Our laboratory lets an operator see, hear and act through a robot in another room. For public demonstrations we need that robot: a humanoid upper body on an upright jointed arm, free-standing on the floor.

1. Volume: one a year. Aim for 250,000 euros each in parts and work, without the control cabinet.
2. It needs 53 driven axes to match our operator suit: trunk 6, head 3, each arm 7, each hand 15.
3. Two full-HD cameras sit 65 mm apart, to suit our headset. With the chest upright, eye height must adjust from 1.4 to 1.5 m and hold anywhere in that range through a 30-minute session.
4. Each arm reaches at least 0.55 m from shoulder to fingertip and holds 0.3 kg in the hand in any position.
5. An open hand closes to a fist within 1 s. Fingertips report force, vibration and temperature.
6. It stands on a level floor without anchors, and must not tip with the trunk stretched out in any direction. The stand fits in a 2 m circle.
7. The whole robot weighs at most 130 kg. With the stand partly taken down, it passes a 0.8 m door.
8. Visitors stand nearby. If power fails, the robot must hold its pose.
9. Our cabinet supplies 100 V DC (30 A), 24 V, 12 V and 5 V through cables on the floor. It also holds the servo amplifiers and the stop circuit.
10. Our technicians must be able to change a failed trunk drive within a day, using hand tools.
11. A small prototype machine shop will build it. There is no money for hardened production tooling, and two fitters do all the assembly.
12. Use is indoors, clean and dry.

---

**What the pose asks of the trunk**

Two trunk links, 450 and 480 mm long, stand on a pivot 457 mm above the floor. With the column straight, the eyes are at 1,623 mm. To lower them with the chest upright, the lower link leans back and the upper link stays vertical. Eyes at 1.4 m need a lean of 60°, which puts the upper link 0.39 m behind the pivot.

The lower bend, T2, then holds 9.81 × (20.5 kg × 0.39 m + 11 kg × 0.145 m) = 94 N m, with estimated masses. Stretched out level, it holds an estimated 185 N m. These two cases size the trunk and the stand.

**Choices of layout**

| Question | Chosen | Loses, and why |
|---|---|---|
| Trunk | two links with a middle bend | One 930 mm link leans 40° for the same eye height and sets the chest 0.6 m back instead of 0.39 m; it also lacks one of the six trunk axes |
| Stand | small plate with four screw-in legs | A 20 mm steel disc with the same tipping edge, 566 mm in radius, weighs 158 kg |
| Chest bend (T6) | motor down in the fork, with a belt | A motor on the axis ends 110 mm from the middle; the chest boxes begin at 67 mm |
| Finger motors | in the fingers and palm | In the forearm, the 22 mm roll motor leaves 5 mm all round in a 32 mm bore; a finger motor is 10 mm thick |

**Staying upright**

The outer feet stand 800 mm from the centre, so the tipping edge is 566 mm out. The weight resists with 112 × 9.81 × 0.566 = 622 N m against 185. On the plate's own feet, without the legs' 13 kg, the edge is only 159 mm out: 99 × 9.81 × 0.159 = 154 N m, and the robot would tip. The legs screw into the hub with M38 threads and come off for doors. Before that, straighten the trunk and unplug the robot, so that the brakes hold it upright; plug it in again only with all four legs in.

**Seven drives in four sizes, for trunk and head turn**

Each drive has a frameless motor, a 50:1 strain wave gear, a spring-applied brake and a resolver. The budget favours bare component sets in our own turned housings over complete actuators. Five drives slide in as finished cartridges. T6 and T7 have separate gear and motor units.

The large motor gives 2.7 × 50 = 135 N m before losses. Crossed-roller bearings carry the outputs. A second one, 60 × 76 × 8, shares the upper body's tilting moment above T5.

**What each axis needs and has (N m)**

The arm beyond the shoulder is estimated at 1.9 kg, centred 0.32 m out. Held level with its load, it needs 1.9 × 9.81 × 0.32 + 0.3 × 9.81 × 0.574 = 7.7 N m. Forearm and hand, 1.0 kg at 0.23 m, need 3.2 N m with the load.

| Axis | Needs | Rated / peak |
|---|---|---|
| T1 swivel | no weight when level | 99 / 232 |
| T2 lower bend | 94; 185 stretched | 99 / 232 |
| T3 twist, T4 middle bend | 69, 73 stretched (estimates) | 35 / 98 |
| T5 twist, T6 chest bend | T6: about 14.5 leaning (estimate); 2 × 7.7 = 15.4 with both loaded arms level to the front; the worst mix of the two has to be worked out | 16 / 34 |
| T7 head turn | no weight when upright | 5.4 / 14.5 |
| Nod, tilt | 1.5 kg × 9.81 × 0.11 m = 1.6 | 1.8 / 2.7 |
| A1 swing | 7.7 − 3.1 = 4.6 with the chest upright; up to 8.6 with the chest level and face down | 6.3 / 12.6 |
| A2 lift | 7.7 | 7.8 / 15 |
| A3 twist | 3.2 | 3.1 / 6.3 |
| A4 elbow | 3.2 | 3.2 / 4.8 |
| A5 roll | under 0.8 | 1.8 / 2.7 |
| A6, A7 wrist | 0.74, 0.55 | 1.0 / 1.6, 0.6 / 0.9 |
| Finger joints | 1.5 N at the tip, 82 mm out | 0.12 / 0.25 |

A1 would be overloaded without help. An 80 N gas spring on a 40 mm crank gives 80 × 0.039 = 3.1 N m with the arm level and the chest upright. When the arm lies beside a level chest, the crank is at dead centre and the spring gives nothing. If that chest faces down and the arm hangs 26° lower, the spring even adds 1.7 N m to the weight's 6.9.

A2's motor gives 0.045 × 100 = 4.5 N m through its gear alone. A 40:16 belt raises that to 11 N m before losses and lets the motor lie on top of the shoulder.

**Fifteen motors in a hand**

Thirty precision drives would strain the budget, so each finger axis uses a catalogue 12 × 10 × 24 mm gear motor and a 2:1 bevel pair. At 68 rpm the joint turns at 204°/s unloaded; we rate it at 150. The motor lies in a milled pocket under a printed lid, so the link is also the gearbox.

The last joint of each finger follows the one before it by a steel wire round two equal pulleys. The ring finger's spread follows the little finger's by a spring-wire link.

**Making one a year**

| Pieces | Material | Process and what it asks |
|---|---|---|
| Base, forks, barrels, links, wrist body | A356 | sand-cast, then machined; 1.1° draft, cored cable ducts |
| Drive housings and motor cases | 6061 | turned |
| Output flanges, rotor shafts, drive plugs | C45 | turned |
| Arm and neck frames | 6061 | milled |
| Arm sleeves and tubes | 6061 | turned |
| Palms and finger links | 7075 | milled; reliefs in inner corners |
| Chest panels | 5052 | laser-cut, flat |
| Covers, lids, head shells | PA12 | sintered; no tooling |
| Finger pads | silicone | pressed in a simple two-part mould |
| Stand | S235 | cut plate and sawn tube |

The lower fork would need a block of about 22 kg if milled from solid, for a piece of about 3 kg. A casting pattern also serves next year's robot.

Bought parts include the strain wave gears, motors, brakes, bearings, belts, gas springs, cameras and touch sensors.

**Cables through and around**

Six trunk cables, one of 4 mm and five of 3.4 mm, pass T1's 11.7 mm tube. At T2 and T4 they cross through a hollow pivot opposite the drive.

Arm, hand and head leads run outside in loops. Six driver boards in the chest give 48 channels for 46 DC motors. Their supply leads hang behind the column to a floor coil with 1.2 m of slack. The controller therefore limits the summed twist of T1, T3 and T5 to 360°.

**Assembly and repair**

Level the stand and build the cartridges on the bench. Stack base, fork, barrel and link, threading the harness on the way. Then add the wrist, chest, arms and head. Hands are built separately and go on as units.

To change T1 to T5, the trunk above the drive must come off first. T2 and T4 leave their forks inside their barrels, because they are wider than the bores in the cheeks. T6's motor comes out from outside, with the chest bent clear; T7's comes out once its gear is off. Bonded round metal seats let go when warmed.

**Check against the brief**

| Need | Verdict |
|---|---|
| 1 Cost | not costed: parts and work must be priced before release; component-set drives, catalogue finger motors and castings serve it |
| 2 Axes | met: 53 |
| 3 Eyes | spacing met at 65 mm; a full-HD camera that fits has yet to be chosen; height range met, 1.4 m at 60° of lean; 30-minute hold to be tested, at 94 of 99 N m |
| 4 Reach and load | reach met, 656 mm; load **missed** at A3, which needs 3.2 N m and is rated 3.1, and at A1 with the chest level and face down, 8.6 against 6.3 (step 2), and to be tested at A2, A4, A7 and T6, which are close to their ratings; grip not shown: the stretched thumb's third joint gives 0.12 / 0.107 = 1.1 N at the tip, so the grasp for a 2.9 N weight has to be worked out |
| 5 Hand | fist to be tested, 0.6 s at rated speed; each tip has a touch sensor, but a type that reports force, vibration and temperature, and leads to suit, must still be settled |
| 6 Stability | standing still met on all four legs, 622 against 185 N m; **missed** with a leg left out, which nothing detects (step 4); fast moves to be tested; stand 1.66 m across |
| 7 Mass and door | met: 112 kg estimated; 559 mm across the plate's corners with the legs off |
| 8 Power loss | trunk and head turn met, at T6 only while its belt is whole (step 3): brakes hold 300, 100, 30 and 15 N m at the joints; **missed** for arms, hands, nod and tilt, which have no brakes and sink (step 1) |
| 9 Supply | 100 V to be tested: estimated peaks add up to 27.5 of 30 A; the loads on 24, 12 and 5 V have yet to be added up |
| 10 Drive change | to be tested; for T1 to T5 the trunk must be taken apart down to the drive |
| 11 Shop | met: no hardened tooling; two fitters can lift the heaviest piece, the 25 kg stand plate |
| 12 Indoors | met: the arm motors are unsealed, which clean, dry rooms allow |

These weak spots stay open:
- T2, T3 and T4 can hold a stretched trunk only briefly before the brakes must take over. The time has to be worked out from the motors' heating and set in the controller.
- With the thumb laid up, its ball meets the wrist link from about 40° of wrist bend, so the controller must swing the thumb down first; it needs that rule before the hand is released.

**What comes next**

The model that follows has none of these changes yet, and all four hold up its release:
1. Put spring-applied brakes on the arm, nod and tilt motors, and find finger gear motors that can't be driven backward.
2. Size the arm drives, T2 and T6 again with that added weight; A1 must carry 8.6 N m with its spring or 7.7 N m without it, and A3 needs a stronger motor in any case. One of 0.06 N m, 68 mm long, would give 0.06 × 100 × 0.7 = 4.2 N m, but it would end 3 mm below the arm root, so its fit and its lead's way in have to be worked out.
3. T6's brake acts through its belt, and a torn belt would drop the chest. Move the brake to the gear's input shaft; the chest boxes may have to move outward.
4. Wire a switch at each leg socket into the stop circuit, so that the trunk moves only with all four legs in. The legs end in open tubes, and an M10 screw stands behind each socket, so the switch's place and what it touches have to be worked out.

design.py (build123d, millimetres) builds the pieces and their assembly, and ends with product, the parts list, where each made piece names the folder of its shop programs. Part 1 of 6:

FILE: design.py
"""TELESAR V: a telexistence robot of 53 driven axes, on an upright seven-axis arm and an outrigger stand."""

import math
from collections import defaultdict
from contextlib import contextmanager
from functools import cache
from types import SimpleNamespace as Sizes

from build123d import *


def both(size):
    return -size, size


# ---- Fits, on the diameter
PRESS, BEARING_FIT, PIN_FIT = 0.08, 0.01, 0.02  # interference
PILOT_PLAY, BOND_GAP, HUB_GAP, RUNNING_PLAY = 0.04, 0.05, 0.03, 0.05  # clearance
SHAFT_FLAT = 0.5  # depth of the flats that carry torque
LEAD_IN, SEAM = 0.5, 1  # chamfer on bores and spigots; gap between links that turn

# ---- Metric screws, the cap screws of grade 12.9, set in medium thread locker, which also seals the open threads of the drives: pitch, clearance hole, cap head, counterbore, hexagon key, button head
METRIC = {m: Sizes(pitch=p, clear=c, head=h, counterbore=b, key=k, button=u) for m, p, c, h, b, k, u in (
    (1.6, 0.35, 1.8, 3, 3.5, 1.5, 0), (2, 0.4, 2.4, 3.8, 4.3, 1.5, 3.5), (2.5, 0.45, 2.9, 4.5, 5.1, 2, 4.7), (3, 0.5, 3.4, 5.5, 6.2, 2.5, 5.7), (4, 0.7, 4.5, 7, 7.6, 3, 7.6),
    (5, 0.8, 5.5, 8.5, 9.2, 4, 9.5), (6, 1, 6.6, 10, 10.8, 5, 10.5), (10, 1.5, 11, 16, 17.5, 8, 17.5), (12, 1.75, 13.5, 18, 19.5, 10, 21),
    (38, 1.5, 41, 57, 60, 27, 0))}
DRAFT, BLEND = math.tan(math.radians(1.1)), 3  # of sand castings
SUNK_HEAD = 2.24  # ISO 10642 head, in thread diameters

# ---- Stand; x runs along an outrigger
STAND_TURN = 45
PLATE = Sizes(side=400, z=(75, 95), corner=5, foot_circle=450, spare=((180, 180), (110, 165), (165, 110)), spare_d=6.6)
HUB = Sizes(d=294, z=(95, 140), bore=170, lug=60, reach=193, blend=10, bolt_circle=220)
OUTRIGGER = Sizes(d=40, bore=30, z=117.5, end=592, thread=38, pitch=METRIC[38].pitch, screwed=42, neck=35, collar=50, collar_d=46)
EXTENSION = Sizes(d=29.8, bore=18, start=480, end=826, foot=800)
FOOT = Sizes(m=12, base=60, rim=5, cone=21, ball=24, hexagon=17, high=28, short=60, long=105, nut=(18, 10.8))
END_PLUG = Sizes(deep=11, head=2, wall=2.5, squeeze=0.6)

# ---- Torso drives, in four sizes; z runs from the output face into the housing
# bearings and seals: bore, outside, width; rating: rated and peak N m and degrees a second at the joint
# lead: a sheath over three phases and earth (0.2 mm2, 0.9 across; 0.5 mm2 on the large drives), and two brake and six resolver cores (0.55 across)
TORSO_RATIO = 50
LARGE = Sizes(name="Large", d=116, play=0.1, spline=110, teeth_w=14, pitch=81, cup=24, boss=52, boss_t=7, boss_bore=26, boss_circle=40, boss_screw=(6, 20), dowel=(6, 18),
              roller=(60, 90, 13), flange=80, flange_t=10, out_circle=68, out_m=6, pilot=34, liner=(11.7, 12.5), seal=(80, 88, 5), tie_circle=100, tie=(5, 70),
              stator=85, stack=26, winding=4.5, air=63, drum=51, ball=(20, 32, 7), shaft=19, hollow=13,
              brake=71, brake_t=29, resolver_t=8, brake_circle=63, brake_screw=(3, 40), lead=4, rating=(99, 232, 57))
MEDIUM = Sizes(name="Medium", d=90, play=0.06, spline=85, teeth_w=10, pitch=63.5, cup=21, boss=40, boss_t=5, boss_bore=20, boss_circle=30, boss_screw=(5, 16), dowel=(5, 14),
               roller=(40, 65, 10), flange=56, flange_t=7, out_circle=47, out_m=5, pilot=26, liner=(9.2, 10), seal=(56, 64, 4), tie_circle=75, tie=(4, 55),
               stator=60, stack=18, winding=3.5, air=43, drum=33, ball=(15, 24, 5), shaft=14, hollow=11,
               brake=60, brake_t=16, resolver_t=5, brake_circle=52, brake_screw=(3, 20), lead=3.4, rating=(35, 98, 114))
UPPER = Sizes(name="Upper", d=64, play=0.04, spline=60, teeth_w=6.5, pitch=43, cup=17.5, boss=28, boss_t=3, boss_bore=13, boss_circle=19.5, boss_screw=(3, 10), dowel=(3, 10),
              roller=(25, 41, 8), flange=35, flange_t=5, out_circle=29, out_m=3, pilot=18, liner=MEDIUM.liner, seal=(35, 42, 3), tie_circle=54, tie=(3, 40),
              stator=46, stack=20, winding=3, air=31, drum=22, ball=MEDIUM.ball, shaft=MEDIUM.shaft, hollow=MEDIUM.hollow,
              brake=46, brake_t=14, resolver_t=6, brake_circle=39, brake_screw=(2, 20), lead=MEDIUM.lead, rating=(16, 34, 360))
SMALL = Sizes(name="Small", d=54, play=0.04, spline=50, teeth_w=6, pitch=35.5, cup=18, boss=22, boss_t=3, boss_bore=9, boss_circle=14.5, boss_screw=(2.5, 10), dowel=(2.5, 10),
              roller=(20, 36, 8), flange=30, flange_t=5, out_circle=24, out_m=2.5, pilot=14, liner=None, seal=(30, 37, 3), tie_circle=44, tie=(2.5, 40),
              stator=38, stack=12, winding=3, air=25, drum=18, ball=(10, 19, 5), shaft=8, hollow=5,
              brake=36, brake_t=14, resolver_t=6, brake_circle=30, brake_screw=(2, 20), lead=MEDIUM.lead, rating=(5.4, 14.5, 360))
BEARING_NIP, NIP_BAND = 0.03, 0.02  # axial interference: the output bearing's seats are faced under the measured width of its rings, so seal ring and retainer clamp them
RETAINER_T, RING_LAND, PILOT_T, SPIGOT_T, MOTOR_LIP, AIR_GAP, CUP_WALL, COIL_ROOM = 3, 2.5, 2, 2, 1.5, 0.6, 0.8, 1
ROTOR_FLOAT, BUSH_WALL, LINER_PROUD, DOWEL_ROOM, REAMED = 0.3, 0.6, 3, 1, 0.2
TUBE_BUSH, V_RING = Sizes(sleeve=2.5, lip=1, wall=0.8, stretch=0.2), Sizes(wide=3, stretch=0.5)
DRIVE_CONNECTOR = Sizes(thick=8.3, wide=18.9, long=24.7, latch=(2.7, 4, 12), inset=3)  # Micro-Fit 3.0, two rows of six, mated
for s in (LARGE, MEDIUM, UPPER, SMALL):
    s.kin = "Large" if s is LARGE else "Medium"  # whose grommet, V-ring and bushes it takes
    s.retainer_z = s.flange_t + s.roller[2]
    s.cup_z = s.retainer_z + RETAINER_T
    s.spline_z = s.cup_z + s.cup
    s.case_z = s.spline_z + s.teeth_w
    s.room_z = s.case_z + MOTOR_LIP + s.ball[2]
    s.stack_z = s.room_z + COIL_ROOM + s.winding
    s.shield_z = s.stack_z + s.stack + s.winding + COIL_ROOM
    s.rear_z = s.shield_z + s.ball[2] + 1
    s.resolver_z = s.rear_z + s.brake_t
    s.tail_z = s.resolver_z + s.resolver_t
BELT = Sizes(pitch=2, cord=0.5, groove=1.2, back=0.7, width=6, flange=(2.4, 0.5), shift=0.6)  # GT2; each belt is tensioned by shifting its motor
STRONG_BELT = Sizes(**vars(BELT) | {"pitch": 3, "cord": 0.76, "groove": 1.9, "back": 1.2})  # GT3
T5_DRIVE = Sizes(ring=(60, 76, 8), sunk=9, room=0.3, lock_z=12.5, lock_angles=(50, 170, 290), lock_seat=(4.1, 3))  # the ring carries the upper body's tilting moment
T6_DRIVE = Sizes(output_x=10, nose=55, step=19.5, nose_circle=48.5, motor_z=-193.5, motor_x=55, teeth=36, pulley_z=46, cap_d=79, cap_t=5.5, cap_circle=71.5,
                 pilot_ball=(5, 10, 4), stem=6.5, web=7, washer=(3.2, 7, 0.5))
T7_DRIVE = Sizes(motor_rear=-126, quill=SMALL.shaft, ball=(8, 16, 5), way=12.5, stub=12, pin=(2, 8), pin_z=37, ledge=57, earth=(13.5, -5))

# ---- Torso: link lengths, the pose, and each axis's limits from the straight column
BASE_HEIGHT, LOWER_LENGTH, UPPER_LENGTH, FLANGE_HEIGHT = 317, 450, 480, 70
POSE = {"T1": 0, "T2": -63, "T3": 2.5, "T4": 61, "T5": -4, "T6": 0, "T7": 0, "nod": 0, "tilt": -9}
LIMITS = {"T1": both(177), "T2": both(94), "T3": both(174), "T4": both(137), "T5": both(255), "nod": both(35), "tilt": both(25),
          "T7": both(90),  # the bare flange turns 255 each way; the controller holds the head to what the operator's neck does and the outside leads allow
          "T6": (-58, 103)}  # the bare arm bends 165 each way; beyond these limits the chest's bridge and the neck plug meet the fork

# ---- Base; z from its foot, x toward the connectors
BASE = Sizes(side=228, corner=142, flange=12, bolt_circle=252, bead=224, bead_z=20, foot_d=216, top_d=209, top=203, wall=7, deck=(76, 90), deck_rim=(7, 76, 88), bore=84,
             box_x=122, box_y=72, box_z=(40, 160), box_r=6, window=(66, 40, 6.5), rim_screws=195)
CONNECTOR_PLATE = Sizes(x=(BASE.box_x, BASE.box_x + 5), half=66, z=(42, 158), corner=4, screws=((56, 148), (12, 52)))
CONNECTOR = Sizes(y=42, z=94, wide=43, long=93, flange=4, body=(35, 74), high=24, hood=52, gland=34, nut=28, holes=(32, 83), way=(60, 35, 2), cable=18)  # size 10B bulkhead housing
EARTH_X, EARTH_WASHER = 72, (4.3, 8, 0.5)
LUG_HOLE = 4.3  # hole in the palm
LUG_B = 8  # palm width
LUG_T = 1.6  # palm thickness
LUG_L = 18  # length overall
LUG_TUBE = 4.2  # tube diameter
LUG_INNER = 2.6  # tube bore
LUG_BARREL = 7  # tube length for the crimp

# ---- Forks; x along the bending axis, z toward the next link. Cover rows are (x, inset from the cheek's outline); notches are (y, z, direction)
LOWER_FORK = Sizes(drive=LARGE, seat=-113, stub=0, disc=209, rim=-93, crown=-75, cheek=(79, 87), r=73, foot=56, low=-93, corner=0, bore=100, pocket=26, pocket_top=-78,
                   way=14, way_z=-84, ridge=14, flange=122, flange_t=6, circle=111, screw=(5, 12), root_screw=(6, 25, 15.5), plug_screw=(6, 20, 10.5),
                   ring=(100, 116, 8), tube=92, cover=((87, 0), (91, 0), (126, 18), (130, 24)), cover_corner=14, cover_low=-92.5, cover_m=3,
                   notches=((68, 10, 10), (63.5, -28, -10), (55.5, -70, -10), (34, 59, 60)))
MIDDLE_FORK = Sizes(drive=MEDIUM, seat=-130, stub=0, disc=118, rim=-116, crown=-86, cheek=(57, 63), r=55, foot=55, low=-124, corner=24, bore=80, pocket=19, pocket_top=-98,
                    way=10.5, way_z=-106, ridge=12, flange=98, flange_t=5, circle=89, screw=(4, 10), root_screw=(5, 20, 13.5), plug_screw=(5, 14, 7.5),
                    ring=(80, 96, 8), tube=74, cover=((63, 0), (88, 2), (102, 9), (107, 17)), cover_corner=24, cover_low=-124, cover_m=3,
                    notches=((48.5, -28, 0), (48.5, -90, 0), (22, -117.5, -90)), gable=48)
WRIST_FORK = Sizes(drive=UPPER, seat=-232, stub=T5_DRIVE.sunk, disc=90, rim=-226, crown=-157, cheek=(35, 50), r=43, foot=43, low=-232, corner=16, bore=35, pocket=13, pocket_top=-214,
                   flange=53, flange_t=3, circle=45, screw=(3, 8), root_screw=(3, 16, 11.5), ring=(35, 47, 7), tube=29,
                   cover=((50, 0), (58, 0.5), (63, 2.5), (65, 6)), cover_corner=16, cover_low=-232, cover_m=2.5,
                   notches=tuple((39.5, -20 - 27 * k, 0) for k in range(8)), root=39, shoulder=16, boss=(30, 70), tray=(40, 33, (-152, -41)), window=48, slot=(24, -205, 6.5, 16))
COVER = Sizes(wall=2.2, thin=1.8, grip=3, badge=44, badge_t=3)

# ---- Barrels and links; rows are (diameter, z)
LOWER_BARREL = Sizes(fork=LOWER_FORK, d=140, half=77, output=78, web=8, web_bore=84, mount=20, neck=104, flange=134, z=(76, 86), pilot=92, seam=39, seam_end=34,
                     ribs=(-15, 15), rib=6, way=13.5, way_x=-54.5, circle=118, angles=[22.5 + 45 * k for k in range(8)], screw=(6, 20, 10))
MIDDLE_BARREL = Sizes(fork=MIDDLE_FORK, d=104, half=54.5, output=56, web=5, web_bore=62, mount=14, neck=62, flange=96, z=(50, 60), pilot=55,
                      ribs=(-7, 7), rib=4, way=11.5, way_x=-37, circle=84, angles=[45, 90, 135, 225, 270, 315], screw=(4, 16, 8))
LOWER_LINK = Sizes(barrel=LOWER_BARREL, drive=MEDIUM, output=320, web=6, web_bore=62, mount=16, bore=86, duct=(-66, 16, 215, 262), chamber=(104, 268, 304),
                   rows=((134, 86), (134, 96), (106, 96), (100, 112), (100, 205), (118, 270), (118, 319)))
UPPER_LINK = Sizes(barrel=MIDDLE_BARREL, drive=UPPER, output=248 - T5_DRIVE.sunk, web=5, web_bore=50.5, bore=50.5, duct=(-45, 13, 165, 215), chamber=(72, 198, 218),
                   rows=((96, 60), (96, 68), (74, 68), (62, 92), (62, 120), (92, 222), (92, 247)))
DUCT_WALL, GROOVE = 4, 0.6

# ---- Wrist body; z from the chest's bending axis
WRIST = Sizes(rows=((59, -134), (59, -102), (54, -66), (54, -38)), neck=((-5, 0), 13, 10), deck=20, barrel=58, cone=(-33, 54, -16), room=(6.5, 40), way=(4.5, -9.5), can=42,
              cap=-152, cap_floor=-149, cap_room=38, cap_round=10, ledge=24)

# ---- Chest; from the T6 axis, for the box on +x
SHOULDER = Sizes(x=190, z=-33)
COLLAR = Sizes(d=72, z=(49, 69), lug=(58, 10), slit=3.2, screw_x=48, arm=18, pad=12, blend=4, pin=(4, 10), pin_depth=2.5)
BRIDGE = Sizes(y=(70, 80), z=(10, 22), arch=((70, 31), (26, 44)), half=132, wing=(70, -58), blend=8, knee=99, spacer=16, column=76, rows=(4, -52))
CHEST = Sizes(x=(67, 118), y=32, sheet=2, top=27, bottom=-229, slope=(86, 2), block=(-64, 22), floor=(-225, -211), slot=((74, 104), 18), motor_bore=48,
              columns=(83, 97, 111), rows=(-23, -43), floor_screws=(78, 101), side_screws=25, lamp=(97, -170, 5.5), way=(76, 7.5), grommet=(96, -76.5),
              tie_holes=((72, 79, 90, 101), -225.5, 2.2))
DRIVER_BOARD = Sizes(long=120, wide=58, t=1.6, z=-147, holes=(112, 50), hole=3.2, spacer=14, hexagon=5.5, stud=6, nut=2.4,
                     ports=((60, -10.6), (60, 10.6), (36, -14)), hand=(36, 14), supply=(-54, -10), bus=(-54, 10), plug=(3.5, 9))  # mouths of the side-entry sockets; a lead's height at its plug and over the next
COMB = Sizes(x=(100, 90, 80), rim=2, t=1.2, play=0.3, squeeze=0.3)
NECK_PLUG = Sizes(deep=20, wide=24, high=22)
RUBBER_GROMMET_HOLE = 19  # hole in the panel
RUBBER_GROMMET_T = 2  # panel thickness
RUBBER_GROMMET_BORE = 15  # bore, for the cable
RUBBER_GROMMET_OD = 24  # flange diameter
RUBBER_GROMMET_F = 2  # flange thickness, each side
RUBBER_GROMMET_H = 6  # height over all
RUBBER_GROMMET_SKIN = 0  # skin that closes the bore at the outer face, 0 if open

# ---- Arms: the robot's left is +x. Pose and limits count from the hanging arm; forward, outward and toward the palm are positive
SIDES = {"left": 1, "right": -1}
ARM_POSE = {"left": {"A1": 0, "A2": 4, "A3": -8, "A4": 2, "A5": 6, "A6": 0, "A7": -5}, "right": {"A1": -2, "A2": 0.5, "A3": -8, "A4": 2, "A5": 20, "A6": 0, "A7": -6}}
ARM_LIMITS = {"A1": (-90, 145), "A2": (-20, 100), "A3": both(92), "A4": (0, 135), "A5": both(93), "A6": (-15, 45), "A7": (-45, 60)}

# ---- Bought drives of arms and neck; z from the mounting face toward the output
ARM_RATIO, GEAR_WALL, GEAR_LENGTH, GEAR_PROUD, GEAR_PILOT, MOTOR_SHAFT = 100, 5, 23, 2, 11, (4, 14)
SHOULDER_GEAR = Sizes(d=50, circle=44, output=36, out_circle=20, input=(6, 12), rating=(6.3, 12.6, 120), belted=(7.8, 15, 100))
TWIST_GEAR = Sizes(d=40, circle=34, output=27, out_circle=17, rating=(3.1, 6.3, 250))
FLAT_MOTOR, ARM_MOTOR = (45, 25), (26, 57)
GEARMOTOR_22 = Sizes(name="Gear motor 22", d=22, length=54, pilot=11, shaft=(4, 18), circle=17, screws=3, rating=(1.8, 2.7, 150))
NECK_GEARMOTOR = Sizes(**vars(GEARMOTOR_22) | {"name": "Neck motor", "shaft": (4, 12.5)})
GEARMOTOR_16 = Sizes(name="Gear motor 16", d=16, length=42, pilot=7, shaft=(3, 13.5), circle=12.5, screws=2, rating=(0.6, 0.9, 150))
FACE_WALL, MOTOR_PLAY = 3, 0.3
SHOULDER_POT, ELBOW_POT = Sizes(d=28, t=10, bore=8, rotor=12, deep=5, circle=22), Sizes(d=23, t=6, bore=6, rotor=10, deep=4, circle=17.5)
# Flat potentiometers, bonded between two links: on the shafts of A5, A6, A7, nod and tilt, and round the outputs of A1 and A3
SHAFT_POT, FLEX_POT = Sizes(name="Shaft", d=15, bore=4, flat=True), Sizes(name="Flexion", d=15, bore=3, flat=True)
SWING_POT, TWIST_POT = (Sizes(name=name, d=g.d - 1, bore=g.output, flat=False) for name, g in (("Swing", SHOULDER_GEAR), ("Twist", TWIST_GEAR)))
FLAT_POT = Sizes(t=2, rotor=3, gap=0.2, room=2.5)

# ---- Shoulder; from its centre, x outward
CRANK = Sizes(neck=26, x=(-55, -49), r=27, throw=40, lobe=7, boss=(9, -58.5))
GAS_SPRING = Sizes(x=-61.5, d=12, rod=4, eye=10, wide=5.6, pin=5, head=(8, 3), key=(3, 2), tube=(28, 133), shank=(5, 18), stroke=80, reserve=4, shoulder=6, post=(11, 125.5))  # from the lower eye
YOKE = Sizes(back=-35, half=24, front=(-30, -25), rear=39, r=26, motor=(-18.5, 38), lobe=15, brow=(-19, 30, 11), ball=(8, 16, 5), teeth=(40, 16), guard=(1.6, 12), lugs=((-40, 12), (-40, -12)))
ARM_ROOT = Sizes(r=21, front=-22, flange=(-31, -27), end=-43, shoulder=10.4)

# ---- Upper arm, from the shoulder's centre, and forearm, from the elbow
UPPER_ARM = Sizes(length=255, sleeve=(46, 42), sleeve_end=-117, plug_top=-106, plug_bore=29, seat=-119, tube=(29, 23.5), tube_way=-156, screws=(-37, -112), way=(MEDIUM.lead + 2 * BUSH_WALL, -50))
FOREARM = Sizes(length=218, sleeve=(35, 32), sleeve_z=(-69, -162), screws=(-89, -146), spigot=-94, bore=24, neck=((22.8, -16), (22.8, -38), (35, -62)), flats=(5.5, -36),
                roof=-59, wall=-123, ring=-170, spindle=(-134, -144), grub=-137.5, motor_way=-65.5, way=(UPPER_ARM.way[0], -130.5), way_r=5.5, relief=(12.6, (-8, -12.5)))
THIN_RING = (20, 27, 4)
RING_SPACER = 8

# ---- Bevel joints: a gear motor along the limb turns a shaft between two ears; from that shaft
# The pinion runs in two bearings in a cartridge, whose outside is (diameter, level) steps from the pinion's back; spacers set the wheel's mounting distance
ELBOW = Sizes(name="Elbow", motor=GEARMOTOR_22, half=22, gap=12, r=16, deep=16, slot=25, top=55, socket=UPPER_ARM.tube[0], socket_bore=UPPER_ARM.tube[1], ball=(6, 13, 5),
              module=1, teeth=(15, 30), face=5.5, hub=7.5, inner=3.5, spacer=8, pinion_back=17.5, pinion_balls=((8, 16, 5), (8, 14, 4)), cartridge=((19, 25), (22, 38)),
              screw=(2.5, 6, 3.4), grub=(4, 5), stub=ELBOW_POT.deep, rating=(3.2, 4.8, 75))
WRIST_JOINT = Sizes(name="Hand", motor=GEARMOTOR_16, half=14, gap=9, r=9.5, deep=13, slot=14, top=47, socket=22, socket_bore=16.5, ball=(4, 9, 4),
                    module=0.6, teeth=(15, 30), face=3.3, hub=4.5, inner=2, spacer=5.5, pinion_back=10.5, pinion_balls=((6, 13, 5), (6, 10, 3)), cartridge=((17.4, 23.5),),
                    screw=(2, 4, 2), grub=(3, 3), stub=FLAT_POT.t, rating=(1.0, 1.6, 75))
SOCKET_DEPTH, END_PLAY, BACKLASH = 10, 0.5, 0.14
WRIST_LINK = Sizes(drop=22, r=11, y=(FLAT_POT.room - 24, 20))

# ---- Finger drive, the same at all fifteen axes of a hand; from the joint, y along its shaft and z along the motor
# An N20 gear motor lies in a pocket behind a cross wall, and turns the next link through a bevel pair; a potentiometer sits on the shaft
FINGER_MOTOR = Sizes(wide=12, thick=10, gearbox=9, can=15, boss=(4, 0.8), end=(4.8, 1.2), shaft=(3, 5), screws=9, face=9.5)
FINGER_GEAR = Sizes(module=0.4, teeth=(15, 30), face=1.8, pinion_hub=(5, 7.5), wheel_hub=7, shaft=4, float=0.1, rating=(0.12, 0.25, 150))
FINGER_POT = Sizes(name="Finger", d=11, bore=FINGER_GEAR.shaft, flat=True)

# ---- Finger links hang along -z and bend about y; +x is their back
PHALANX = Sizes(length=44, idle=19, wide=16, thick=14, edge=1.5, gap=12.4, wall=7.8, floor=5.2, tail=35, free=7.5, lug=(-4, 1.8), lug_r=3.8, tongue=5, relief=(1.6, 60), key=2.1, way=2.4)
WIRE_PULLEY = Sizes(d=9, groove=1.2, flange=11, wide=1.8, pin=18, wire=0.5, clamp=(4.5, 6.5))  # the last joint of a finger follows the one before it
LEAD_FLANK = PHALANX.wide / 2 + 1.4
SPREAD_WIRE = Sizes(d=0.8, posts={"little": -14, "ring": -28}, pin=3, shoulder=1, head=(5, 1.5), key=(2, 1), play=0.1)  # its eyes turn on two shoulder screws
FINGERTIP = Sizes(body=10, stub=(9, 13), sensor=(8, 2), pad=17.5, taper=4, end=19, nose=6, slit=2.2)
KNUCKLE_GUARD = Sizes(half=12, y=(-10.5, -2), z=(-36, -9), corner=2)

# ---- Left hand; from the wrist's flexion axis, +x toward its back. Fingers: y and z of the root
PALM = Sizes(half=11, top=-15, bottom=-31, knuckles=-39.5, heel=17, corner=2.1, ramp=(8.8, 10.8), ear=(-32, -25), ear_r=8, ring_r=16, foot=(34, 2.5), foot_screws=(8.6, 30.5), lid=1.4, way=4)
SPREAD_Z = (PALM.top + PALM.bottom) / 2
FINGERS = {"index": (-36, SPREAD_Z), "middle": (-12, -35), "ring": (12, -35), "little": (36, SPREAD_Z)}
HAND_BOARD = Sizes(long=56, wide=40, t=1.2, centre=(-6, -44), screws=((-15, -35), (3, -35)), hole=2.7, spacer=(2.7, 5, 3),
                   ports={"index": (-14, -68), "middle": (-14, -61), "ring": (4, -61), "little": (4, -68), "thumb": (-6, -20)}, spread=(-20, -54), trunks=(-28, -43, -52), plug=4)
FINGER_LIMITS, SPREAD_LIMITS, TIP_SHARE = (0, 90), (-3, 15), 1
RING_SHARE = SPREAD_WIRE.posts["little"] / SPREAD_WIRE.posts["ring"]
FINGER_POSE, SPREAD_POSE = {"index": (0, 1), "middle": (0, 2), "ring": (2, 4), "little": (5, 6)}, -2
# The thumb's root swings out from the palm and down it; the ball of the thumb holds the second and third motors, and two slim links the last two
THUMB = Sizes(root=(-21.5, 8, -24), roll=17, swivel=15, ball=(12, 45), screws=(14, 21), seat=(-8, 32.5),
              limits=((6, 94), (-10, 80), (0, 90), (-35, 70), (0, 90)))
THUMB_POSE = {"left": (9, -6, 37, 0, 0), "right": (8, -6, 30, 1, 0)}
THENAR = Sizes(sections=((0, 19, 13), (11, 17.8, 12.3), (20, 14.6, 10.4)), notch=(3, 3.5), play=0.1)  # from its middle: level, half height, half width

# ---- Neck: two crossed motor tubes, each between a drive ear and a bearing ear
NECK = Sizes(nod_z=100, rise=40, plate=(-30, -22), half=27, deep=20, tube=14, ear_t=6, ear_foot=16, drive_r=11, idle_r=19, ring=(25, 32, 4), screws=9)

# ---- Head; from the tilt axis
EGG = Sizes(r=78.5, chin=-100, crown=86, fullness=0.56, centre=(0, -15, 73), lean=-28, wall=2.5, split=2, seam=0.9)
EYES = Sizes(x=32.5, z=96, camera=29, deep=22, lens=26, glass=18, front=-88, screws=20)
EARS = Sizes(y=-12, z=79, d=23, x=(70, 98), collar=27, shell=((30, 66), (10, 91)))
FAR = 200  # beyond the head on every side
THROAT = Sizes(half=40, y=(-24, 70), top=34, r=12)
HEAD_FRAME = Sizes(t=3, bend=3, y=(-34, 24), half=20, brow=(48, 80, 112), back_top=60, post=9, pilot=(2.3, 12), posts=(88, 105), wells=(12, 52), speaker=(28, 8, 56))

# ---- Cables
LEAD = Sizes(arm=2.4, pot=1.4, hand=3.6, neck=2.6, finger=0.9, touch=1.2, head=2, bus=2.8, supply=4, trunk=5)  # those thinner than a neck cable are pairs, measured across both wires
TERMINAL_PITCH = 3.5  # between the ends of a pair, in wire diameters
POT_PINS = -7  # a joint's potentiometer shares the plug of its motor
TWIST_LOOP = Sizes(turns=1.5, r=(10.2, 7))  # the wrist motor's lead lies loose round the roll shaft, like a clock spring
FLOOR_COIL = Sizes(centre=(-300, 680), r=130, turns=1.5, rise=26)
FLOOR_PLUG = Sizes(d=30, length=70, places=((-460, 760), (25, 560), (-20, 560)))

# ---- Finishes
TORSO_GREY, TEAL, WHITE, STAND_GREY, BLACK, SATIN = "#b4c4c4 paint", "#27a888 paint", "#ecebe6 paint", "#a5a29c paint", "#151518 anodised", "anodised aluminium"


# ================================================================ Features that the pieces share
CUT, KEEP = Mode.SUBTRACT, Mode.INTERSECT
UPWARD = (Align.CENTER, Align.CENTER, Align.MIN)
WAYS = {"+x": (1, 0, 0), "-x": (-1, 0, 0), "+y": (0, 1, 0), "-y": (0, -1, 0), "+z": (0, 0, 1), "-z": (0, 0, -1)}


def point(axis, level, u=0, v=0):
    """The point at a level along an axis; u and v are the other two coordinates, in the order x, y, z."""
    return {"x": (level, u, v), "y": (u, level, v), "z": (u, v, level)}[axis]


def facing(way, level=0, u=0, v=0):
    """A place on a face that looks this way."""
    return Plane(point(way[1], level, u, v), x_dir=(0, 0, 1) if way[1] == "x" else (1, 0, 0), z_dir=WAYS[way]).location


def spots(way, level, *places):
    return [facing(way, level, u, v) for u, v in places]


def polar(radius, angle):
    return radius * math.cos(math.radians(angle)), radius * math.sin(math.radians(angle))


def circle(place, diameter, count, start=0):
    return [place * Pos(*polar(diameter / 2, start + 360 * k / count)) for k in range(count)]


def radial(diameter, z, *angles):
    return [Rot(0, 0, a) * facing("+x", diameter / 2, 0, z) for a in angles]


def bolts(m, length, grip, places, kind="Cap"):
    """A screwed joint. Its places lie on the tapped face and look toward the heads, which bear at grip."""
    return Sizes(m=m, length=length, grip=grip, places=places, kind=kind)


def rod(d, axis, span, at=(0, 0), mode=Mode.ADD):
    with Locations(facing("+" + axis, min(span), *at)):
        Cylinder(d / 2, max(span) - min(span), align=UPWARD, mode=mode)


def seat(d, axis, mouth, floor, at=(0, 0), lead=LEAD_IN):
    """A bore with a lead-in at its mouth."""
    rod(d, axis, (mouth, floor), at, CUT)
    with Locations(facing(("+" if floor > mouth else "-") + axis, mouth, *at)):
        Cone(d / 2 + lead, d / 2, lead, align=UPWARD, mode=CUT)


def block(x, y, z, mode=Mode.ADD):
    with Locations((sum(x) / 2, sum(y) / 2, sum(z) / 2)):
        Box(*(max(span) - min(span) for span in (x, y, z)), mode=mode)


def laid(sketch, axis, level):
    return {"x": Plane.YZ.offset(level), "y": Plane.XZ.offset(-level), "z": Plane.XY.offset(level)}[axis] * sketch


def slab(sketch, axis, span, mode=Mode.ADD):
    extrude(laid(sketch, axis, min(span)), max(span) - min(span), dir=WAYS["+" + axis], mode=mode)


def outline(*corners, r=0):
    with BuildSketch() as sketch:
        with BuildLine():
            Polyline(*corners, close=True)
        make_face()
        if r:
            fillet(sketch.vertices(), r)
    return sketch.sketch


def oblong(u, v, r=0):
    return outline((u[0], v[0]), (u[1], v[0]), (u[1], v[1]), (u[0], v[1]), r=r)


def round_face(d):
    with BuildSketch() as sketch:
        Circle(d / 2)
    return sketch.sketch


def hull(*lobes):
    """A sketch like a belt round circles (u, v, radius), listed anticlockwise."""
    pairs = list(zip(lobes, lobes[1:] + lobes[:1]))
    normals = [math.degrees(math.atan2(b[1] - a[1], b[0] - a[0]) - math.acos((a[2] - b[2]) / math.dist(a[:2], b[:2]))) for a, b in pairs]
    on = lambda lobe, angle: Vector(lobe[:2]) + Vector(polar(lobe[2], angle))
    with BuildSketch() as sketch:
        with BuildLine():
            for (a, b), here, after in zip(pairs, normals, normals[1:] + normals[:1]):
                Line(on(a, here), on(b, here))
                if b[2]:
                    ThreePointArc(on(b, here), on(b, here + (after - here) % 360 / 2), on(b, after))
        make_face()
    return sketch.sketch


def drafted(sketch, axis, span):
    """A slab across x or z on a casting that parts at y = 0: its faces slope from the parting, and have their size half way out."""
    reach = sketch.bounding_box().max.X if axis == "x" else sketch.bounding_box().max.Y
    (low, high), more = sorted(span), DRAFT * reach / 2
    ridge = [(low - more, 0), (low + 3 * more, -2 * reach), (high - 3 * more, -2 * reach), (high + more, 0), (high - 3 * more, 2 * reach), (low + 3 * more, 2 * reach)]
    with BuildPart() as body:
        slab(sketch, axis, (low - 2, high + 2))
        slab(outline(*(p if axis == "x" else p[::-1] for p in ridge)), "z" if axis == "x" else "x", both(UPPER_LENGTH), KEEP)
    return body.part


def spun(section, axis="z", mode=Mode.ADD):
    """Revolves a sketch of (radius, level) about an axis."""
    plane = {"x": Plane.YX, "y": Plane.XY, "z": Plane.XZ}[axis]
    revolve(plane * section, Axis((0, 0, 0), WAYS["+" + axis]), mode=mode)


def turned(start, outside, inside=(), lead=LEAD_IN, axis="z"):
    """A stepped round body. Steps are (diameter, level where it ends); each outer corner gets a lead-in."""
    stairs = lambda steps: [(d / 2, z) for (d, end), begin in zip(steps, [start] + [s[1] for s in steps]) for z in (begin, end)]
    corners = [Vector(c) for c in stairs(outside) + stairs(inside or [(0, outside[-1][1])])[::-1]]
    section = []
    for before, here, after in zip(corners[-1:] + corners, corners, corners[1:] + corners[:1]):
        a, b = here - before, after - here
        c = min(lead, math.floor(3 * min(a.length, b.length) + 0.01) / 10)
        section += [here - a.normalized() * c, here + b.normalized() * c] if here.X and c and a.cross(b).Z > 0 else [here]
    spun(outline(*section), axis)


def flowing(rows):
    """The half section of a round casting through rows (diameter, level): straight where the diameter holds, an ogee where it changes."""
    with BuildSketch() as sketch:
        with BuildLine():
            for (d0, z0), (d1, z1) in zip(rows, rows[1:]):
                if d0 == d1 or z0 == z1:
                    Line((d0 / 2, z0), (d1 / 2, z1))
                else:
                    Bezier((d0 / 2, z0), (d0 / 2, (2 * z0 + z1) / 3), (d1 / 2, (z0 + 2 * z1) / 3), (d1 / 2, z1))
            Polyline((rows[-1][0] / 2, rows[-1][1]), (0, rows[-1][1]), (0, rows[0][1]), (rows[0][0] / 2, rows[0][1]))
        make_face()
    return sketch.sketch


def drilled(d, depth, places):
    with Locations(*[place * Pos(0, 0, -depth) for place in places]):
        Cylinder(d / 2, depth, align=UPWARD, mode=CUT)


def shaft_flat(d, span):
    block((d / 2 - SHAFT_FLAT, d), both(d), span, CUT)


def d_bore(d, span, tight=0):
    """The bore of a hub for a shaft with a flat."""
    slab(round_face(d - tight) - oblong((d / 2 - SHAFT_FLAT + HUB_GAP, d), both(d)), "z", span, CUT)


def tapped(joint, through=0, at=Location()):
    """The threads of a screwed joint: through a wall this thick, or blind, with the tap drill running on."""
    places, pitch = [at * place for place in joint.places], METRIC[joint.m].pitch
    depth = through or joint.length - joint.grip + 1.5 * pitch
    drilled(joint.m, depth, places)
    if not through:
        core = (joint.m - pitch) / 2
        drilled(2 * core, depth + 2 * pitch, places)
        with Locations(*[place * Pos(0, 0, -depth - 2 * pitch) * Rot(180, 0, 0) for place in places]):
            Cone(core, 0, core / math.tan(math.radians(59)), align=UPWARD, mode=CUT)


def cleared(joint, sunk=0, under=0, at=Location(), wider=0):
    """The clearance holes of a screwed joint, counterbored so deep, or countersunk for such heads; wider where a belt is set by them."""
    size, heads = METRIC[joint.m], [at * place * Pos(0, 0, joint.grip) for place in joint.places]
    drilled(size.clear + wider, joint.grip + under, heads)
    if sunk:
        drilled(size.counterbore + wider, sunk, [head * Pos(0, 0, sunk) for head in heads])
    if joint.kind == "Countersunk":
        with Locations(*[head * Rot(180, 0, 0) for head in heads]):
            Cone(SUNK_HEAD * joint.m / 2, size.clear / 2, (SUNK_HEAD * joint.m - size.clear) / 2, align=UPWARD, mode=CUT)


def threads(joint, depth=0, at=Location()):
    """The tapped holes of a bought unit, for its entry among the pieces."""
    depth = depth or joint.length - joint.grip + 1.5 * METRIC[joint.m].pitch
    return [{"male": False, "d": joint.m, "pitch": METRIC[joint.m].pitch, "from": list((at * p).position), "to": list((at * p * Pos(0, 0, -depth)).position)} for p in joint.places]


# ================================================================ Screwed joints and seats
HUB_BOLTS = bolts(10, 40, PLATE.z[1] - PLATE.z[0], circle(facing("-z", HUB.z[0]), HUB.bolt_circle, 4))
HUB_SOCKETS = bolts(OUTRIGGER.thread, OUTRIGGER.screwed, 0, radial(2 * HUB.reach, OUTRIGGER.z, 0, 90, 180, 270))  # M38 x 1.5
BASE_BOLTS = bolts(12, 35, BASE.flange, circle(facing("+z"), BASE.bolt_circle, 4, 45), "Hexagon")
COLLAR_SCREWS = bolts(5, 16, 16 - (OUTRIGGER.collar_d - EXTENSION.d) / 2, radial(OUTRIGGER.collar_d, OUTRIGGER.collar / 2, 90, 270), "Set")


def tie_bolts(s):
    return bolts(*s.tie, s.case_z - SEAM - s.tie[0] - 0.2, circle(facing("-z", s.case_z), s.tie_circle, 6, 30))


def cup_bolts(s):
    return bolts(*s.boss_screw, RETAINER_T + s.boss_t, circle(facing("+z", s.retainer_z), s.boss_circle, 6))


def brake_bolts(s):
    return bolts(*s.brake_screw, s.brake_t + s.resolver_t - 4, circle(facing("+z", s.rear_z), s.brake_circle, 3))


def mount_bolts(s, length, grip):
    return bolts(s.tie[0], length, grip, circle(facing("+z", s.rear_z), s.tie_circle, 6, 30))


def output_bolts(s, length, grip):
    return bolts(s.out_m, length, grip, circle(facing("-z"), s.out_circle, 6, 30))


def dowel_seats(s):
    """A round dowel and a diamond pin between the screws carry the torque from the flexspline to the output flange."""
    return circle(facing("+z", s.cup_z + s.boss_t), s.boss_circle, 2, 90)


INPUT_CAP_BOLTS = bolts(3, 10, T6_DRIVE.cap_t - SPIGOT_T, circle(facing("+z", UPPER.case_z + SPIGOT_T), T6_DRIVE.cap_circle, 4, 45))
T6_TIES = bolts(3, 20, UPPER.teeth_w + T6_DRIVE.cap_t, circle(facing("+z", UPPER.spline_z), UPPER.tie_circle, 6, 30))
T6_NOSE_SCREWS = bolts(2, 6, 1.8, circle(facing("-z", UPPER.flange_t), T6_DRIVE.nose_circle, 6))
T5_LOCKS = bolts(4, 16, 16 - T5_DRIVE.lock_seat[1], radial(UPPER.d, UPPER_LINK.output - T5_DRIVE.lock_z, *T5_DRIVE.lock_angles), "Set")


def cheek_bolts(f, way="+x"):
    return bolts(*f.screw, f.flange_t, circle(facing(way, f.cheek[1] * WAYS[way][0]), f.circle, 4 if f is WRIST_FORK else 6, 45 if f is WRIST_FORK else 30))


def root_bolts(f):
    return output_bolts(f.drive, *f.root_screw[1:])


def cover_notches(f):
    return [(side * y, z, a if side > 0 else 180 - a) for y, z, a in f.notches for side in (1, -1)]


def cover_bolts(f):
    return bolts(f.cover_m, 8, COVER.grip, spots("+x", f.cheek[1], *[n[:2] for n in cover_notches(f)]))


def neck_bolts(b):
    return bolts(*b.screw, spots("+z", b.z[1], *[polar(b.circle / 2, a) for a in b.angles]))


def barrel_mount(b):
    return mount_bolts(b.fork.drive, b.mount, b.web)


def link_mount(k):
    return mount_bolts(k.drive, k.mount, k.web)


HALF_TURN = Rot(0, 0, 180)
T1_SEAT = facing("-z", BASE.top + SEAM)
T6_SEAT = facing("+x", T6_DRIVE.output_x)
T6_MOTOR = facing("-x", T6_DRIVE.motor_x + UPPER.case_z, 0, T6_DRIVE.motor_z) * HALF_TURN
T7_SEAT = facing("-z", FLANGE_HEIGHT)
T7_MOTOR = facing("-z", T7_DRIVE.motor_rear + SMALL.rear_z)
T1_MOUNT = mount_bolts(LARGE, 20, BASE.top + SEAM - LARGE.rear_z - BASE.deck[0])
T6_MOUNT = mount_bolts(UPPER, 12, T6_DRIVE.web + T6_DRIVE.washer[2])
T6_MOUNT.places = T6_MOUNT.places[1:-1]  # the lowest two give way to the harness
T7_MOUNT = mount_bolts(SMALL, 25, 20)
T6_OUTPUT = output_bolts(UPPER, 8, T6_DRIVE.output_x - WRIST.room[0])
WRIST_CAP_SCREWS = bolts(2.5, 8, 3, radial(SMALL.d, T7_DRIVE.motor_rear - 4, 0, 120, 180), "Button")
EARTH_STUD = bolts(4, 8, EARTH_WASHER[2] + LUG_T, spots("-z", BASE.deck[0], (EARTH_X, 0)))
T7_EARTH_STUD = bolts(4, 8, EARTH_STUD.grip, [facing("-z", SMALL.case_z, T7_DRIVE.earth[0]) * Rot(0, 0, 90) * Pos(T7_DRIVE.earth[1], 0, 0)])
RIM_SCREWS = bolts(4, 5, -0.5, radial(BASE.top_d, BASE.rim_screws, *range(0, 360, 45)), "Set")
CONNECTOR_PLATE_SCREWS = bolts(4, 12, CONNECTOR_PLATE.x[1] - BASE.box_x, spots("+x", BASE.box_x, *[(y, z) for half, z in CONNECTOR_PLATE.screws for y in both(half)]))
CONNECTOR_SEATS = spots("+x", CONNECTOR_PLATE.x[1], (-CONNECTOR.y, CONNECTOR.z), (CONNECTOR.y, CONNECTOR.z))
CONNECTOR_BOLTS = bolts(4, 8, CONNECTOR.flange, [Pos(u / 2, v / 2) for u in both(CONNECTOR.holes[1]) for v in both(CONNECTOR.holes[0])])


FLOOR_Z, COLLAR_Z = sum(CHEST.floor) / 2, sum(COLLAR.z) / 2
CLAMP_BOLT = bolts(5, 20, COLLAR.lug[1] + COLLAR.slit / 2, spots("+y", -COLLAR.slit / 2, (COLLAR.screw_x, COLLAR_Z)))
BRIDGE_BOLTS = bolts(5, 20, BRIDGE.y[1] - BRIDGE.y[0], spots("+y", BRIDGE.y[0], *[(x, COLLAR_Z) for x in (-11, 0, 11)]))
BRIDGE_POSTS = [(BRIDGE.column, z) for z in BRIDGE.rows]
BLOCK_BOLTS = bolts(5, 55, BRIDGE.y[1] - CHEST.y, spots("+y", CHEST.y, *BRIDGE_POSTS))
NECK_PLUG_BOLTS = bolts(2.5, 20, 15, spots("-x", -COLLAR.d / 2, *[(y, COLLAR_Z) for y in both(8)]))
SIDE_BLOCK_SCREWS = bolts(3, 6, CHEST.sheet, spots("+x", CHEST.x[1], *[(y, SHOULDER.z + z) for y in both(CHEST.side_screws) for z in both(CHEST.side_screws)]), "Button")
SIDE_FLOOR_SCREWS = bolts(3, 6, CHEST.sheet, spots("+x", CHEST.x[1], *[(y, FLOOR_Z) for y in both(CHEST.side_screws)]), "Button")
BOARD_SCREWS = bolts(3, 6, CHEST.sheet, spots("+x", CHEST.x[1], *[(y / 2, DRIVER_BOARD.z + z / 2) for y in both(DRIVER_BOARD.holes[1]) for z in both(DRIVER_BOARD.holes[0])]), "Button")
SPRING_ANCHOR = bolts(4, 8, 0, spots("+x", GAS_SPRING.post[1], (0, FLOOR_Z)))


def block_screws(way):
    return bolts(3, 6, CHEST.sheet, spots(way, WAYS[way][1] * CHEST.y, *[(x, z) for x in CHEST.columns for z in CHEST.rows]), "Button")


def floor_screws(way):
    return bolts(3, 6, CHEST.sheet, spots(way, WAYS[way][1] * CHEST.y, *[(x, FLOOR_Z) for x in CHEST.floor_screws]), "Button")


def board_seat(layer):
    return facing("+x", CHEST.x[1] - (layer + 1) * (DRIVER_BOARD.spacer + DRIVER_BOARD.t), 0, DRIVER_BOARD.z)


def bridge_sides():
    return Location(), Pos(-2 * BRIDGE.column, 0, 0)


SWING_SEAT_X = CHEST.x[0] + FLAT_MOTOR[1] + GEAR_WALL
SWING_SEAT = facing("+x", SWING_SEAT_X, 0, SHOULDER.z)
GEAR_FACE = GEAR_LENGTH + GEAR_PROUD
SWING_FACE = SWING_SEAT_X + GEAR_FACE - SHOULDER.x
BEHIND_WALL = Pos(0, 0, -GEAR_WALL)
LIFT_SEAT = facing("-y", YOKE.rear)
TWIST_SEAT = facing("-z", UPPER_ARM.seat)
ROLL_SEAT = facing("-z", FOREARM.wall)
FLEX_SEAT = facing("-y", WRIST_LINK.y[0] + FACE_WALL)
SPRING_LENGTH = SHOULDER.z - CRANK.throw - FLOOR_Z
MOTOR_SCREWS = bolts(2.5, 8, GEAR_WALL, circle(Location(), 19, 3, 90), "Countersunk")
BELT_MOTOR_SCREWS = bolts(MOTOR_SCREWS.m, 6, 3.4, MOTOR_SCREWS.places, "Button")
FRONT_PLATE_SCREWS = bolts(3, 12, YOKE.front[1] - YOKE.front[0], spots("-y", YOKE.front[1], *[((CRANK.x[1] + YOKE.back) / 2, z) for z in both(13)]))
GUARD_SCREWS = bolts(3, 6, YOKE.guard[0], spots("+y", YOKE.rear + GEAR_WALL, *YOKE.lugs))
SHOULDER_POT_SCREWS = bolts(2, 8, YOKE.front[1] - YOKE.front[0], circle(facing("-z"), SHOULDER_POT.circle, 2, 90))
ELBOW_POT_SCREWS = bolts(2, 8, ELBOW_POT.t - 2, circle(facing("+z"), ELBOW_POT.circle, 2))
ROOT_SCREWS, PLUG_SCREWS = (bolts(2.5, 6, 2, radial(UPPER_ARM.sleeve[1], z, *angles), "Button") for z, angles in zip(UPPER_ARM.screws, ((20, 90, 160), (90, 270))))
CUFF_SCREWS, HOUSING_SCREWS = (bolts(2.5, 5, 1.5, radial(FOREARM.sleeve[1], z, 110, 290), "Button") for z in FOREARM.screws)


def gear_bolts(g):
    return bolts(2.5, 25, GEAR_LENGTH - 2.5, circle(Location(), g.circle, 4, 45))


def gear_output(g, length=12, grip=6):
    return bolts(3, length, grip, circle(Pos(0, 0, GEAR_FACE), g.out_circle, 6))


def face_screws(motor):
    return bolts(2, 6, FACE_WALL, circle(Location(), motor.circle, motor.screws, 90), "Countersunk")


def shaft_screw(motor, z, length=6):
    """A set screw on the flat of a gear motor's shaft."""
    return bolts(3, length, 0, [facing("+x", motor.shaft[0] / 2 - SHAFT_FLAT + length, 0, z)], "Set")


def socket_screws(j):
    return bolts(*j.screw, radial(j.socket, j.top - SOCKET_DEPTH / 2, 0, 180))


def lug_screw(j):
    return bolts(*j.grub, 0, spots("+y", j.ball[0] / 2 - SHAFT_FLAT + j.grub[1], ((j.gap - j.inner) / 2, 0)), "Set")


def bevel_seat(j):
    return facing("-z", j.cartridge[-1][1] + FACE_WALL)


YOKE_BOLTS = gear_output(SHOULDER_GEAR, 30, 24)
TUBE_BOLTS = gear_output(TWIST_GEAR, 10, 4)
SWING_GEAR = facing("+x", SWING_SEAT_X - SHOULDER.x)
SPINDLE_SCREW = shaft_screw(GEARMOTOR_22, FOREARM.wall - FOREARM.grub)


PALM_EAR_Y = (WRIST_LINK.y[1] + SEAM, WRIST_LINK.y[1] + SEAM + THIN_RING[2] + 1)
PALM_EAR_SCREWS = bolts(2, 5, PALM.foot[1], spots("+z", PALM.top, *[(x, PALM.foot_screws[1]) for x in both(PALM.foot_screws[0])]))
PALM_SCREW = shaft_screw(GEARMOTOR_16, WRIST_LINK.y[0] + FACE_WALL - sum(PALM.ear) / 2)
KNUCKLE_Z = FINGERS["middle"][1] - PHALANX.length
LINK_TOP = PHALANX.length - PHALANX.free
NEXT_JOINT, CROSSED = Pos(0, 0, -PHALANX.length), Rot(0, 0, -90)
SWIVEL_END = Pos(0, 0, -THUMB.swivel) * CROSSED * Rot(0, 180, 0)
THENAR_END, THENAR_MIDDLE = Pos(THUMB.ball[0], 0, THUMB.ball[1]) * Rot(0, 180, 0), Pos(THUMB.ball[0] / 2, 0, THUMB.ball[1] / 2)
FINGER_MOTOR_SCREWS = bolts(1.6, 3, FINGER_MOTOR.face - PHALANX.wall, spots("-z", FINGER_MOTOR.face, *[(0, y) for y in both(FINGER_MOTOR.screws / 2)]))
THUMB_SCREWS = bolts(2, 6, PHALANX.thick / 2 - PHALANX.floor, spots("-x", PHALANX.thick / 2, *[(0, z) for z in THUMB.screws]), "Countersunk")
SPREAD_POSTS = {finger: facing("+x", PHALANX.thick / 2, 0, z) for finger, z in SPREAD_WIRE.posts.items()}
SPREAD_PINS = bolts(2, 1.7, 0, list(SPREAD_POSTS.values()))


def handed(side):
    return Location() if side > 0 else HALF_TURN


def thumb_seat(side):
    (x, y, z), (across, down) = THUMB.root, polar(1, THUMB.roll)
    return Plane((side * x, y, z), x_dir=(side * across, 0, -down), z_dir=WAYS["+y"]).location


def wire_clamp(wire, place):
    return bolts(2, 2.5, wire, [place], "Button")


def board_screws(way):
    return bolts(2.5, 10, HAND_BOARD.spacer[2] + HAND_BOARD.t, spots(way, WAYS[way][0] * PALM.half, *HAND_BOARD.screws))


EAR_SCREWS = bolts(3, 12, NECK.ear_t, spots("+x", NECK.half, *[(y, sum(NECK.plate) / 2) for y in both(NECK.screws)]))
NECK_FACE = NECK.half - SEAM - FLAT_POT.room
NECK_MOTOR = facing("+x", NECK_FACE - FACE_WALL)
NECK_SCREW = shaft_screw(GEARMOTOR_22, NECK.half - NECK_FACE + FACE_WALL + NECK.ear_t / 2)
NECK_BOLTS = output_bolts(SMALL, 10, 5.5)
TILT_TUBE = Pos(0, 0, NECK.rise) * Rot(0, 0, -90) * Rot(180, 0, 0)
FRAME_SCREWS = bolts(3, 8, HEAD_FRAME.t, spots("+z", -NECK.plate[0], *[(x, y) for x in both(11) for y in both(11)]))
CAMERA_SCREWS = bolts(3, 6, HEAD_FRAME.t, spots("-z", 0, *[(x, 0) for x in both(EYES.screws / 2)]))
CAMERA_SEATS = spots("-y", HEAD_FRAME.y[0], *[(x, EYES.z) for x in both(EYES.x)])
FACE_SCREWS = spots("+y", HEAD_FRAME.y[0] + HEAD_FRAME.t, *[(0, z) for z in HEAD_FRAME.posts])
SKULL_SCREWS = bolts(3, 6, 3, spots("+y", HEAD_FRAME.y[1], *[(x, HEAD_FRAME.wells[1]) for x in both(HEAD_FRAME.wells[0])]))

# ================================================================ Standard parts
def make_screw(kind, m, length):
    size = METRIC[m]
    top = {"Cap": m, "Button": 0.55 * m, "Hexagon": 0.625 * m}.get(kind, 0)
    with BuildPart() as screw:
        rod(m, "z", (-length, 0))
        if kind == "Cap":
            rod(size.head, "z", (0, top))
        elif kind == "Button":
            spun(outline((0, 0), (size.button / 2, 0), (0.45 * size.button, 0.45 * top), (0.23 * size.button, top), (0, top)))
        elif kind == "Countersunk":
            spun(outline((0, 0), (SUNK_HEAD * m / 2, 0), (0, -SUNK_HEAD * m / 2)))
        across = {"Cap": size.key, "Hexagon": size.head, "Set": m / 2}.get(kind, 0.6 * m)
        with BuildSketch(Plane.XY.offset(top)):
            RegularPolygon(across / 2, 6, major_radius=False)
        if kind == "Hexagon":
            extrude(amount=-top)
        else:
            extrude(amount=-0.4 * m, mode=CUT)
    return screw.part


def make_ring(bore, outside, width):
    with BuildPart() as ring:
        turned(0, [(outside, width)], [(bore, width)], lead=0.2)
    return ring.part


def make_bearing_inner(bore, outside, width):
    return make_ring(bore, bore + 0.32 * (outside - bore), width)


def make_bearing_outer(bore, outside, width):
    return make_ring(bore + 0.32 * (outside - bore) + 0.4, outside, width)


def make_pin(d, length):
    with BuildPart() as pin:
        turned(0, [(d, length)], lead=0.3)
    return pin.part


def make_diamond_pin(s):
    """Its head is relieved along the line to the other dowel, so that both go in; the lands are a sixth of its diameter wide."""
    (d, length), land = s.dowel, s.dowel[0] / 6
    with BuildPart() as pin:
        add(make_pin(d, length))
        for way in (1, -1):
            relief = outline((-d / 2, way * land / 2), (-d / 2, way * d), (d / 2, way * d), (d / 2, way * land / 2), (0, way * 0.4 * d))
            slab(relief, "z", (length - s.cup_z - s.boss_t + s.retainer_z, length), CUT)
    return pin.part


def pulley_diameter(teeth, kind=BELT):
    return teeth * kind.pitch / math.pi - kind.cord


def make_pulley(teeth, bore, tight=0, flanged=False, kind=BELT):
    d = pulley_diameter(teeth, kind)
    with BuildPart() as pulley:
        with BuildSketch():
            Circle(d / 2)
            with PolarLocations(d / 2, teeth):
                Circle(kind.groove / 2, mode=CUT)
        extrude(amount=kind.width)
        if flanged:
            for z in (-kind.flange[1], kind.width):
                rod(d + kind.flange[0], "z", (z, z + kind.flange[1]))
        d_bore(bore, (-kind.width, 2 * kind.width), tight)
    return pulley.part


def make_belt(teeth, other_teeth, centres, kind=BELT):
    a, b = pulley_diameter(teeth, kind) / 2, pulley_diameter(other_teeth, kind) / 2
    with BuildPart() as belt:
        slab(hull((0, 0, a + kind.back), (centres, 0, b + kind.back)), "z", (0, kind.width))
        slab(hull((0, 0, a), (centres, 0, b)), "z", (0, kind.width), CUT)
    return belt.part


# ================================================================ Stand
def make_stand_plate():
    with BuildPart() as plate:
        with BuildSketch(Plane.XY.offset(PLATE.z[0])):
            Rectangle(PLATE.side, PLATE.side)
            chamfer(vertices(), PLATE.corner)
            with PolarLocations(PLATE.foot_circle / 2, 4, 45):
                Circle(FOOT.m / 2, mode=CUT)
            with PolarLocations(0, 4):
                with Locations(*PLATE.spare):
                    Circle(PLATE.spare_d / 2, mode=CUT)
        extrude(amount=PLATE.z[1] - PLATE.z[0])
        cleared(HUB_BOLTS)
    return plate.part


def make_stand_hub():
    with BuildPart() as hub:
        with BuildSketch(Plane.XY.offset(HUB.z[0])):
            Circle(HUB.d / 2)
            Rectangle(2 * HUB.reach, HUB.lug)
            Rectangle(HUB.lug, 2 * HUB.reach)
            fillet([v for v in vertices() if math.hypot(v.X, v.Y) < HUB.d / 2 + 1], HUB.blend + 1)
            Circle(HUB.bore / 2, mode=CUT)
        extrude(amount=HUB.z[1] - HUB.z[0])
        tapped(HUB_SOCKETS)
        tapped(HUB_BOLTS)
        tapped(BASE_BOLTS, at=Pos(0, 0, HUB.z[1]))
    return hub.part


def outrigger_body():
    s, length = OUTRIGGER, OUTRIGGER.end - HUB.reach
    with BuildPart() as tube:
        turned(-s.screwed, [(s.thread, 0), (s.d, length - s.collar), (s.neck + PRESS, length)], [(s.bore, length)])
    return tube.part


def make_outrigger():
    s, length = OUTRIGGER, OUTRIGGER.end - HUB.reach
    with BuildPart() as tube:
        add(outrigger_body())
        spun(oblong((s.thread / 2 - 0.7 * s.pitch, s.d / 2), (-2 * s.pitch, 0)), mode=CUT)  # thread relief
        drilled(METRIC[COLLAR_SCREWS.m].clear, s.d / 4, radial(s.d, length - s.collar / 2, 90, 270))
    return tube.part


def make_outrigger_collar():
    with BuildPart() as collar:
        turned(0, [(OUTRIGGER.collar_d, OUTRIGGER.collar)], [(OUTRIGGER.neck, OUTRIGGER.collar)], lead=1)
        tapped(COLLAR_SCREWS, through=OUTRIGGER.d / 4)
    return collar.part


def make_outrigger_extension():
    length = EXTENSION.end - EXTENSION.start
    with BuildPart() as tube:
        turned(0, [(EXTENSION.d, length)], [(EXTENSION.bore, length)], lead=1)
        rod(FOOT.m, "x", both(EXTENSION.d), (0, EXTENSION.foot - EXTENSION.start), CUT)
    return tube.part


def make_levelling_foot(stud):
    with BuildPart() as foot:
        spun(outline((0, 0), (FOOT.base / 2, 0), (FOOT.base / 2, FOOT.rim), (FOOT.ball / 2, FOOT.cone), (0, FOOT.cone)))
        with BuildSketch(Plane.XY.offset(FOOT.cone)):
            RegularPolygon(FOOT.hexagon / 2, 6, major_radius=False)
        extrude(amount=FOOT.high - FOOT.cone)
        rod(FOOT.m, "z", (FOOT.high, FOOT.high + stud))
    return foot.part


def make_lock_nut():
    with BuildPart() as nut:
        with BuildSketch():
            RegularPolygon(FOOT.nut[0] / 2, 6, major_radius=False)
            Circle(FOOT.m / 2, mode=CUT)
        extrude(amount=FOOT.nut[1])
    return nut.part


def make_end_plug():
    p = END_PLUG
    with BuildPart() as plug:
        turned(-p.deep, [(EXTENSION.bore + p.squeeze, 0), (EXTENSION.d - 2, p.head)], [(EXTENSION.bore - 2 * p.wall, 0), (0, p.head)])
    return plug.part
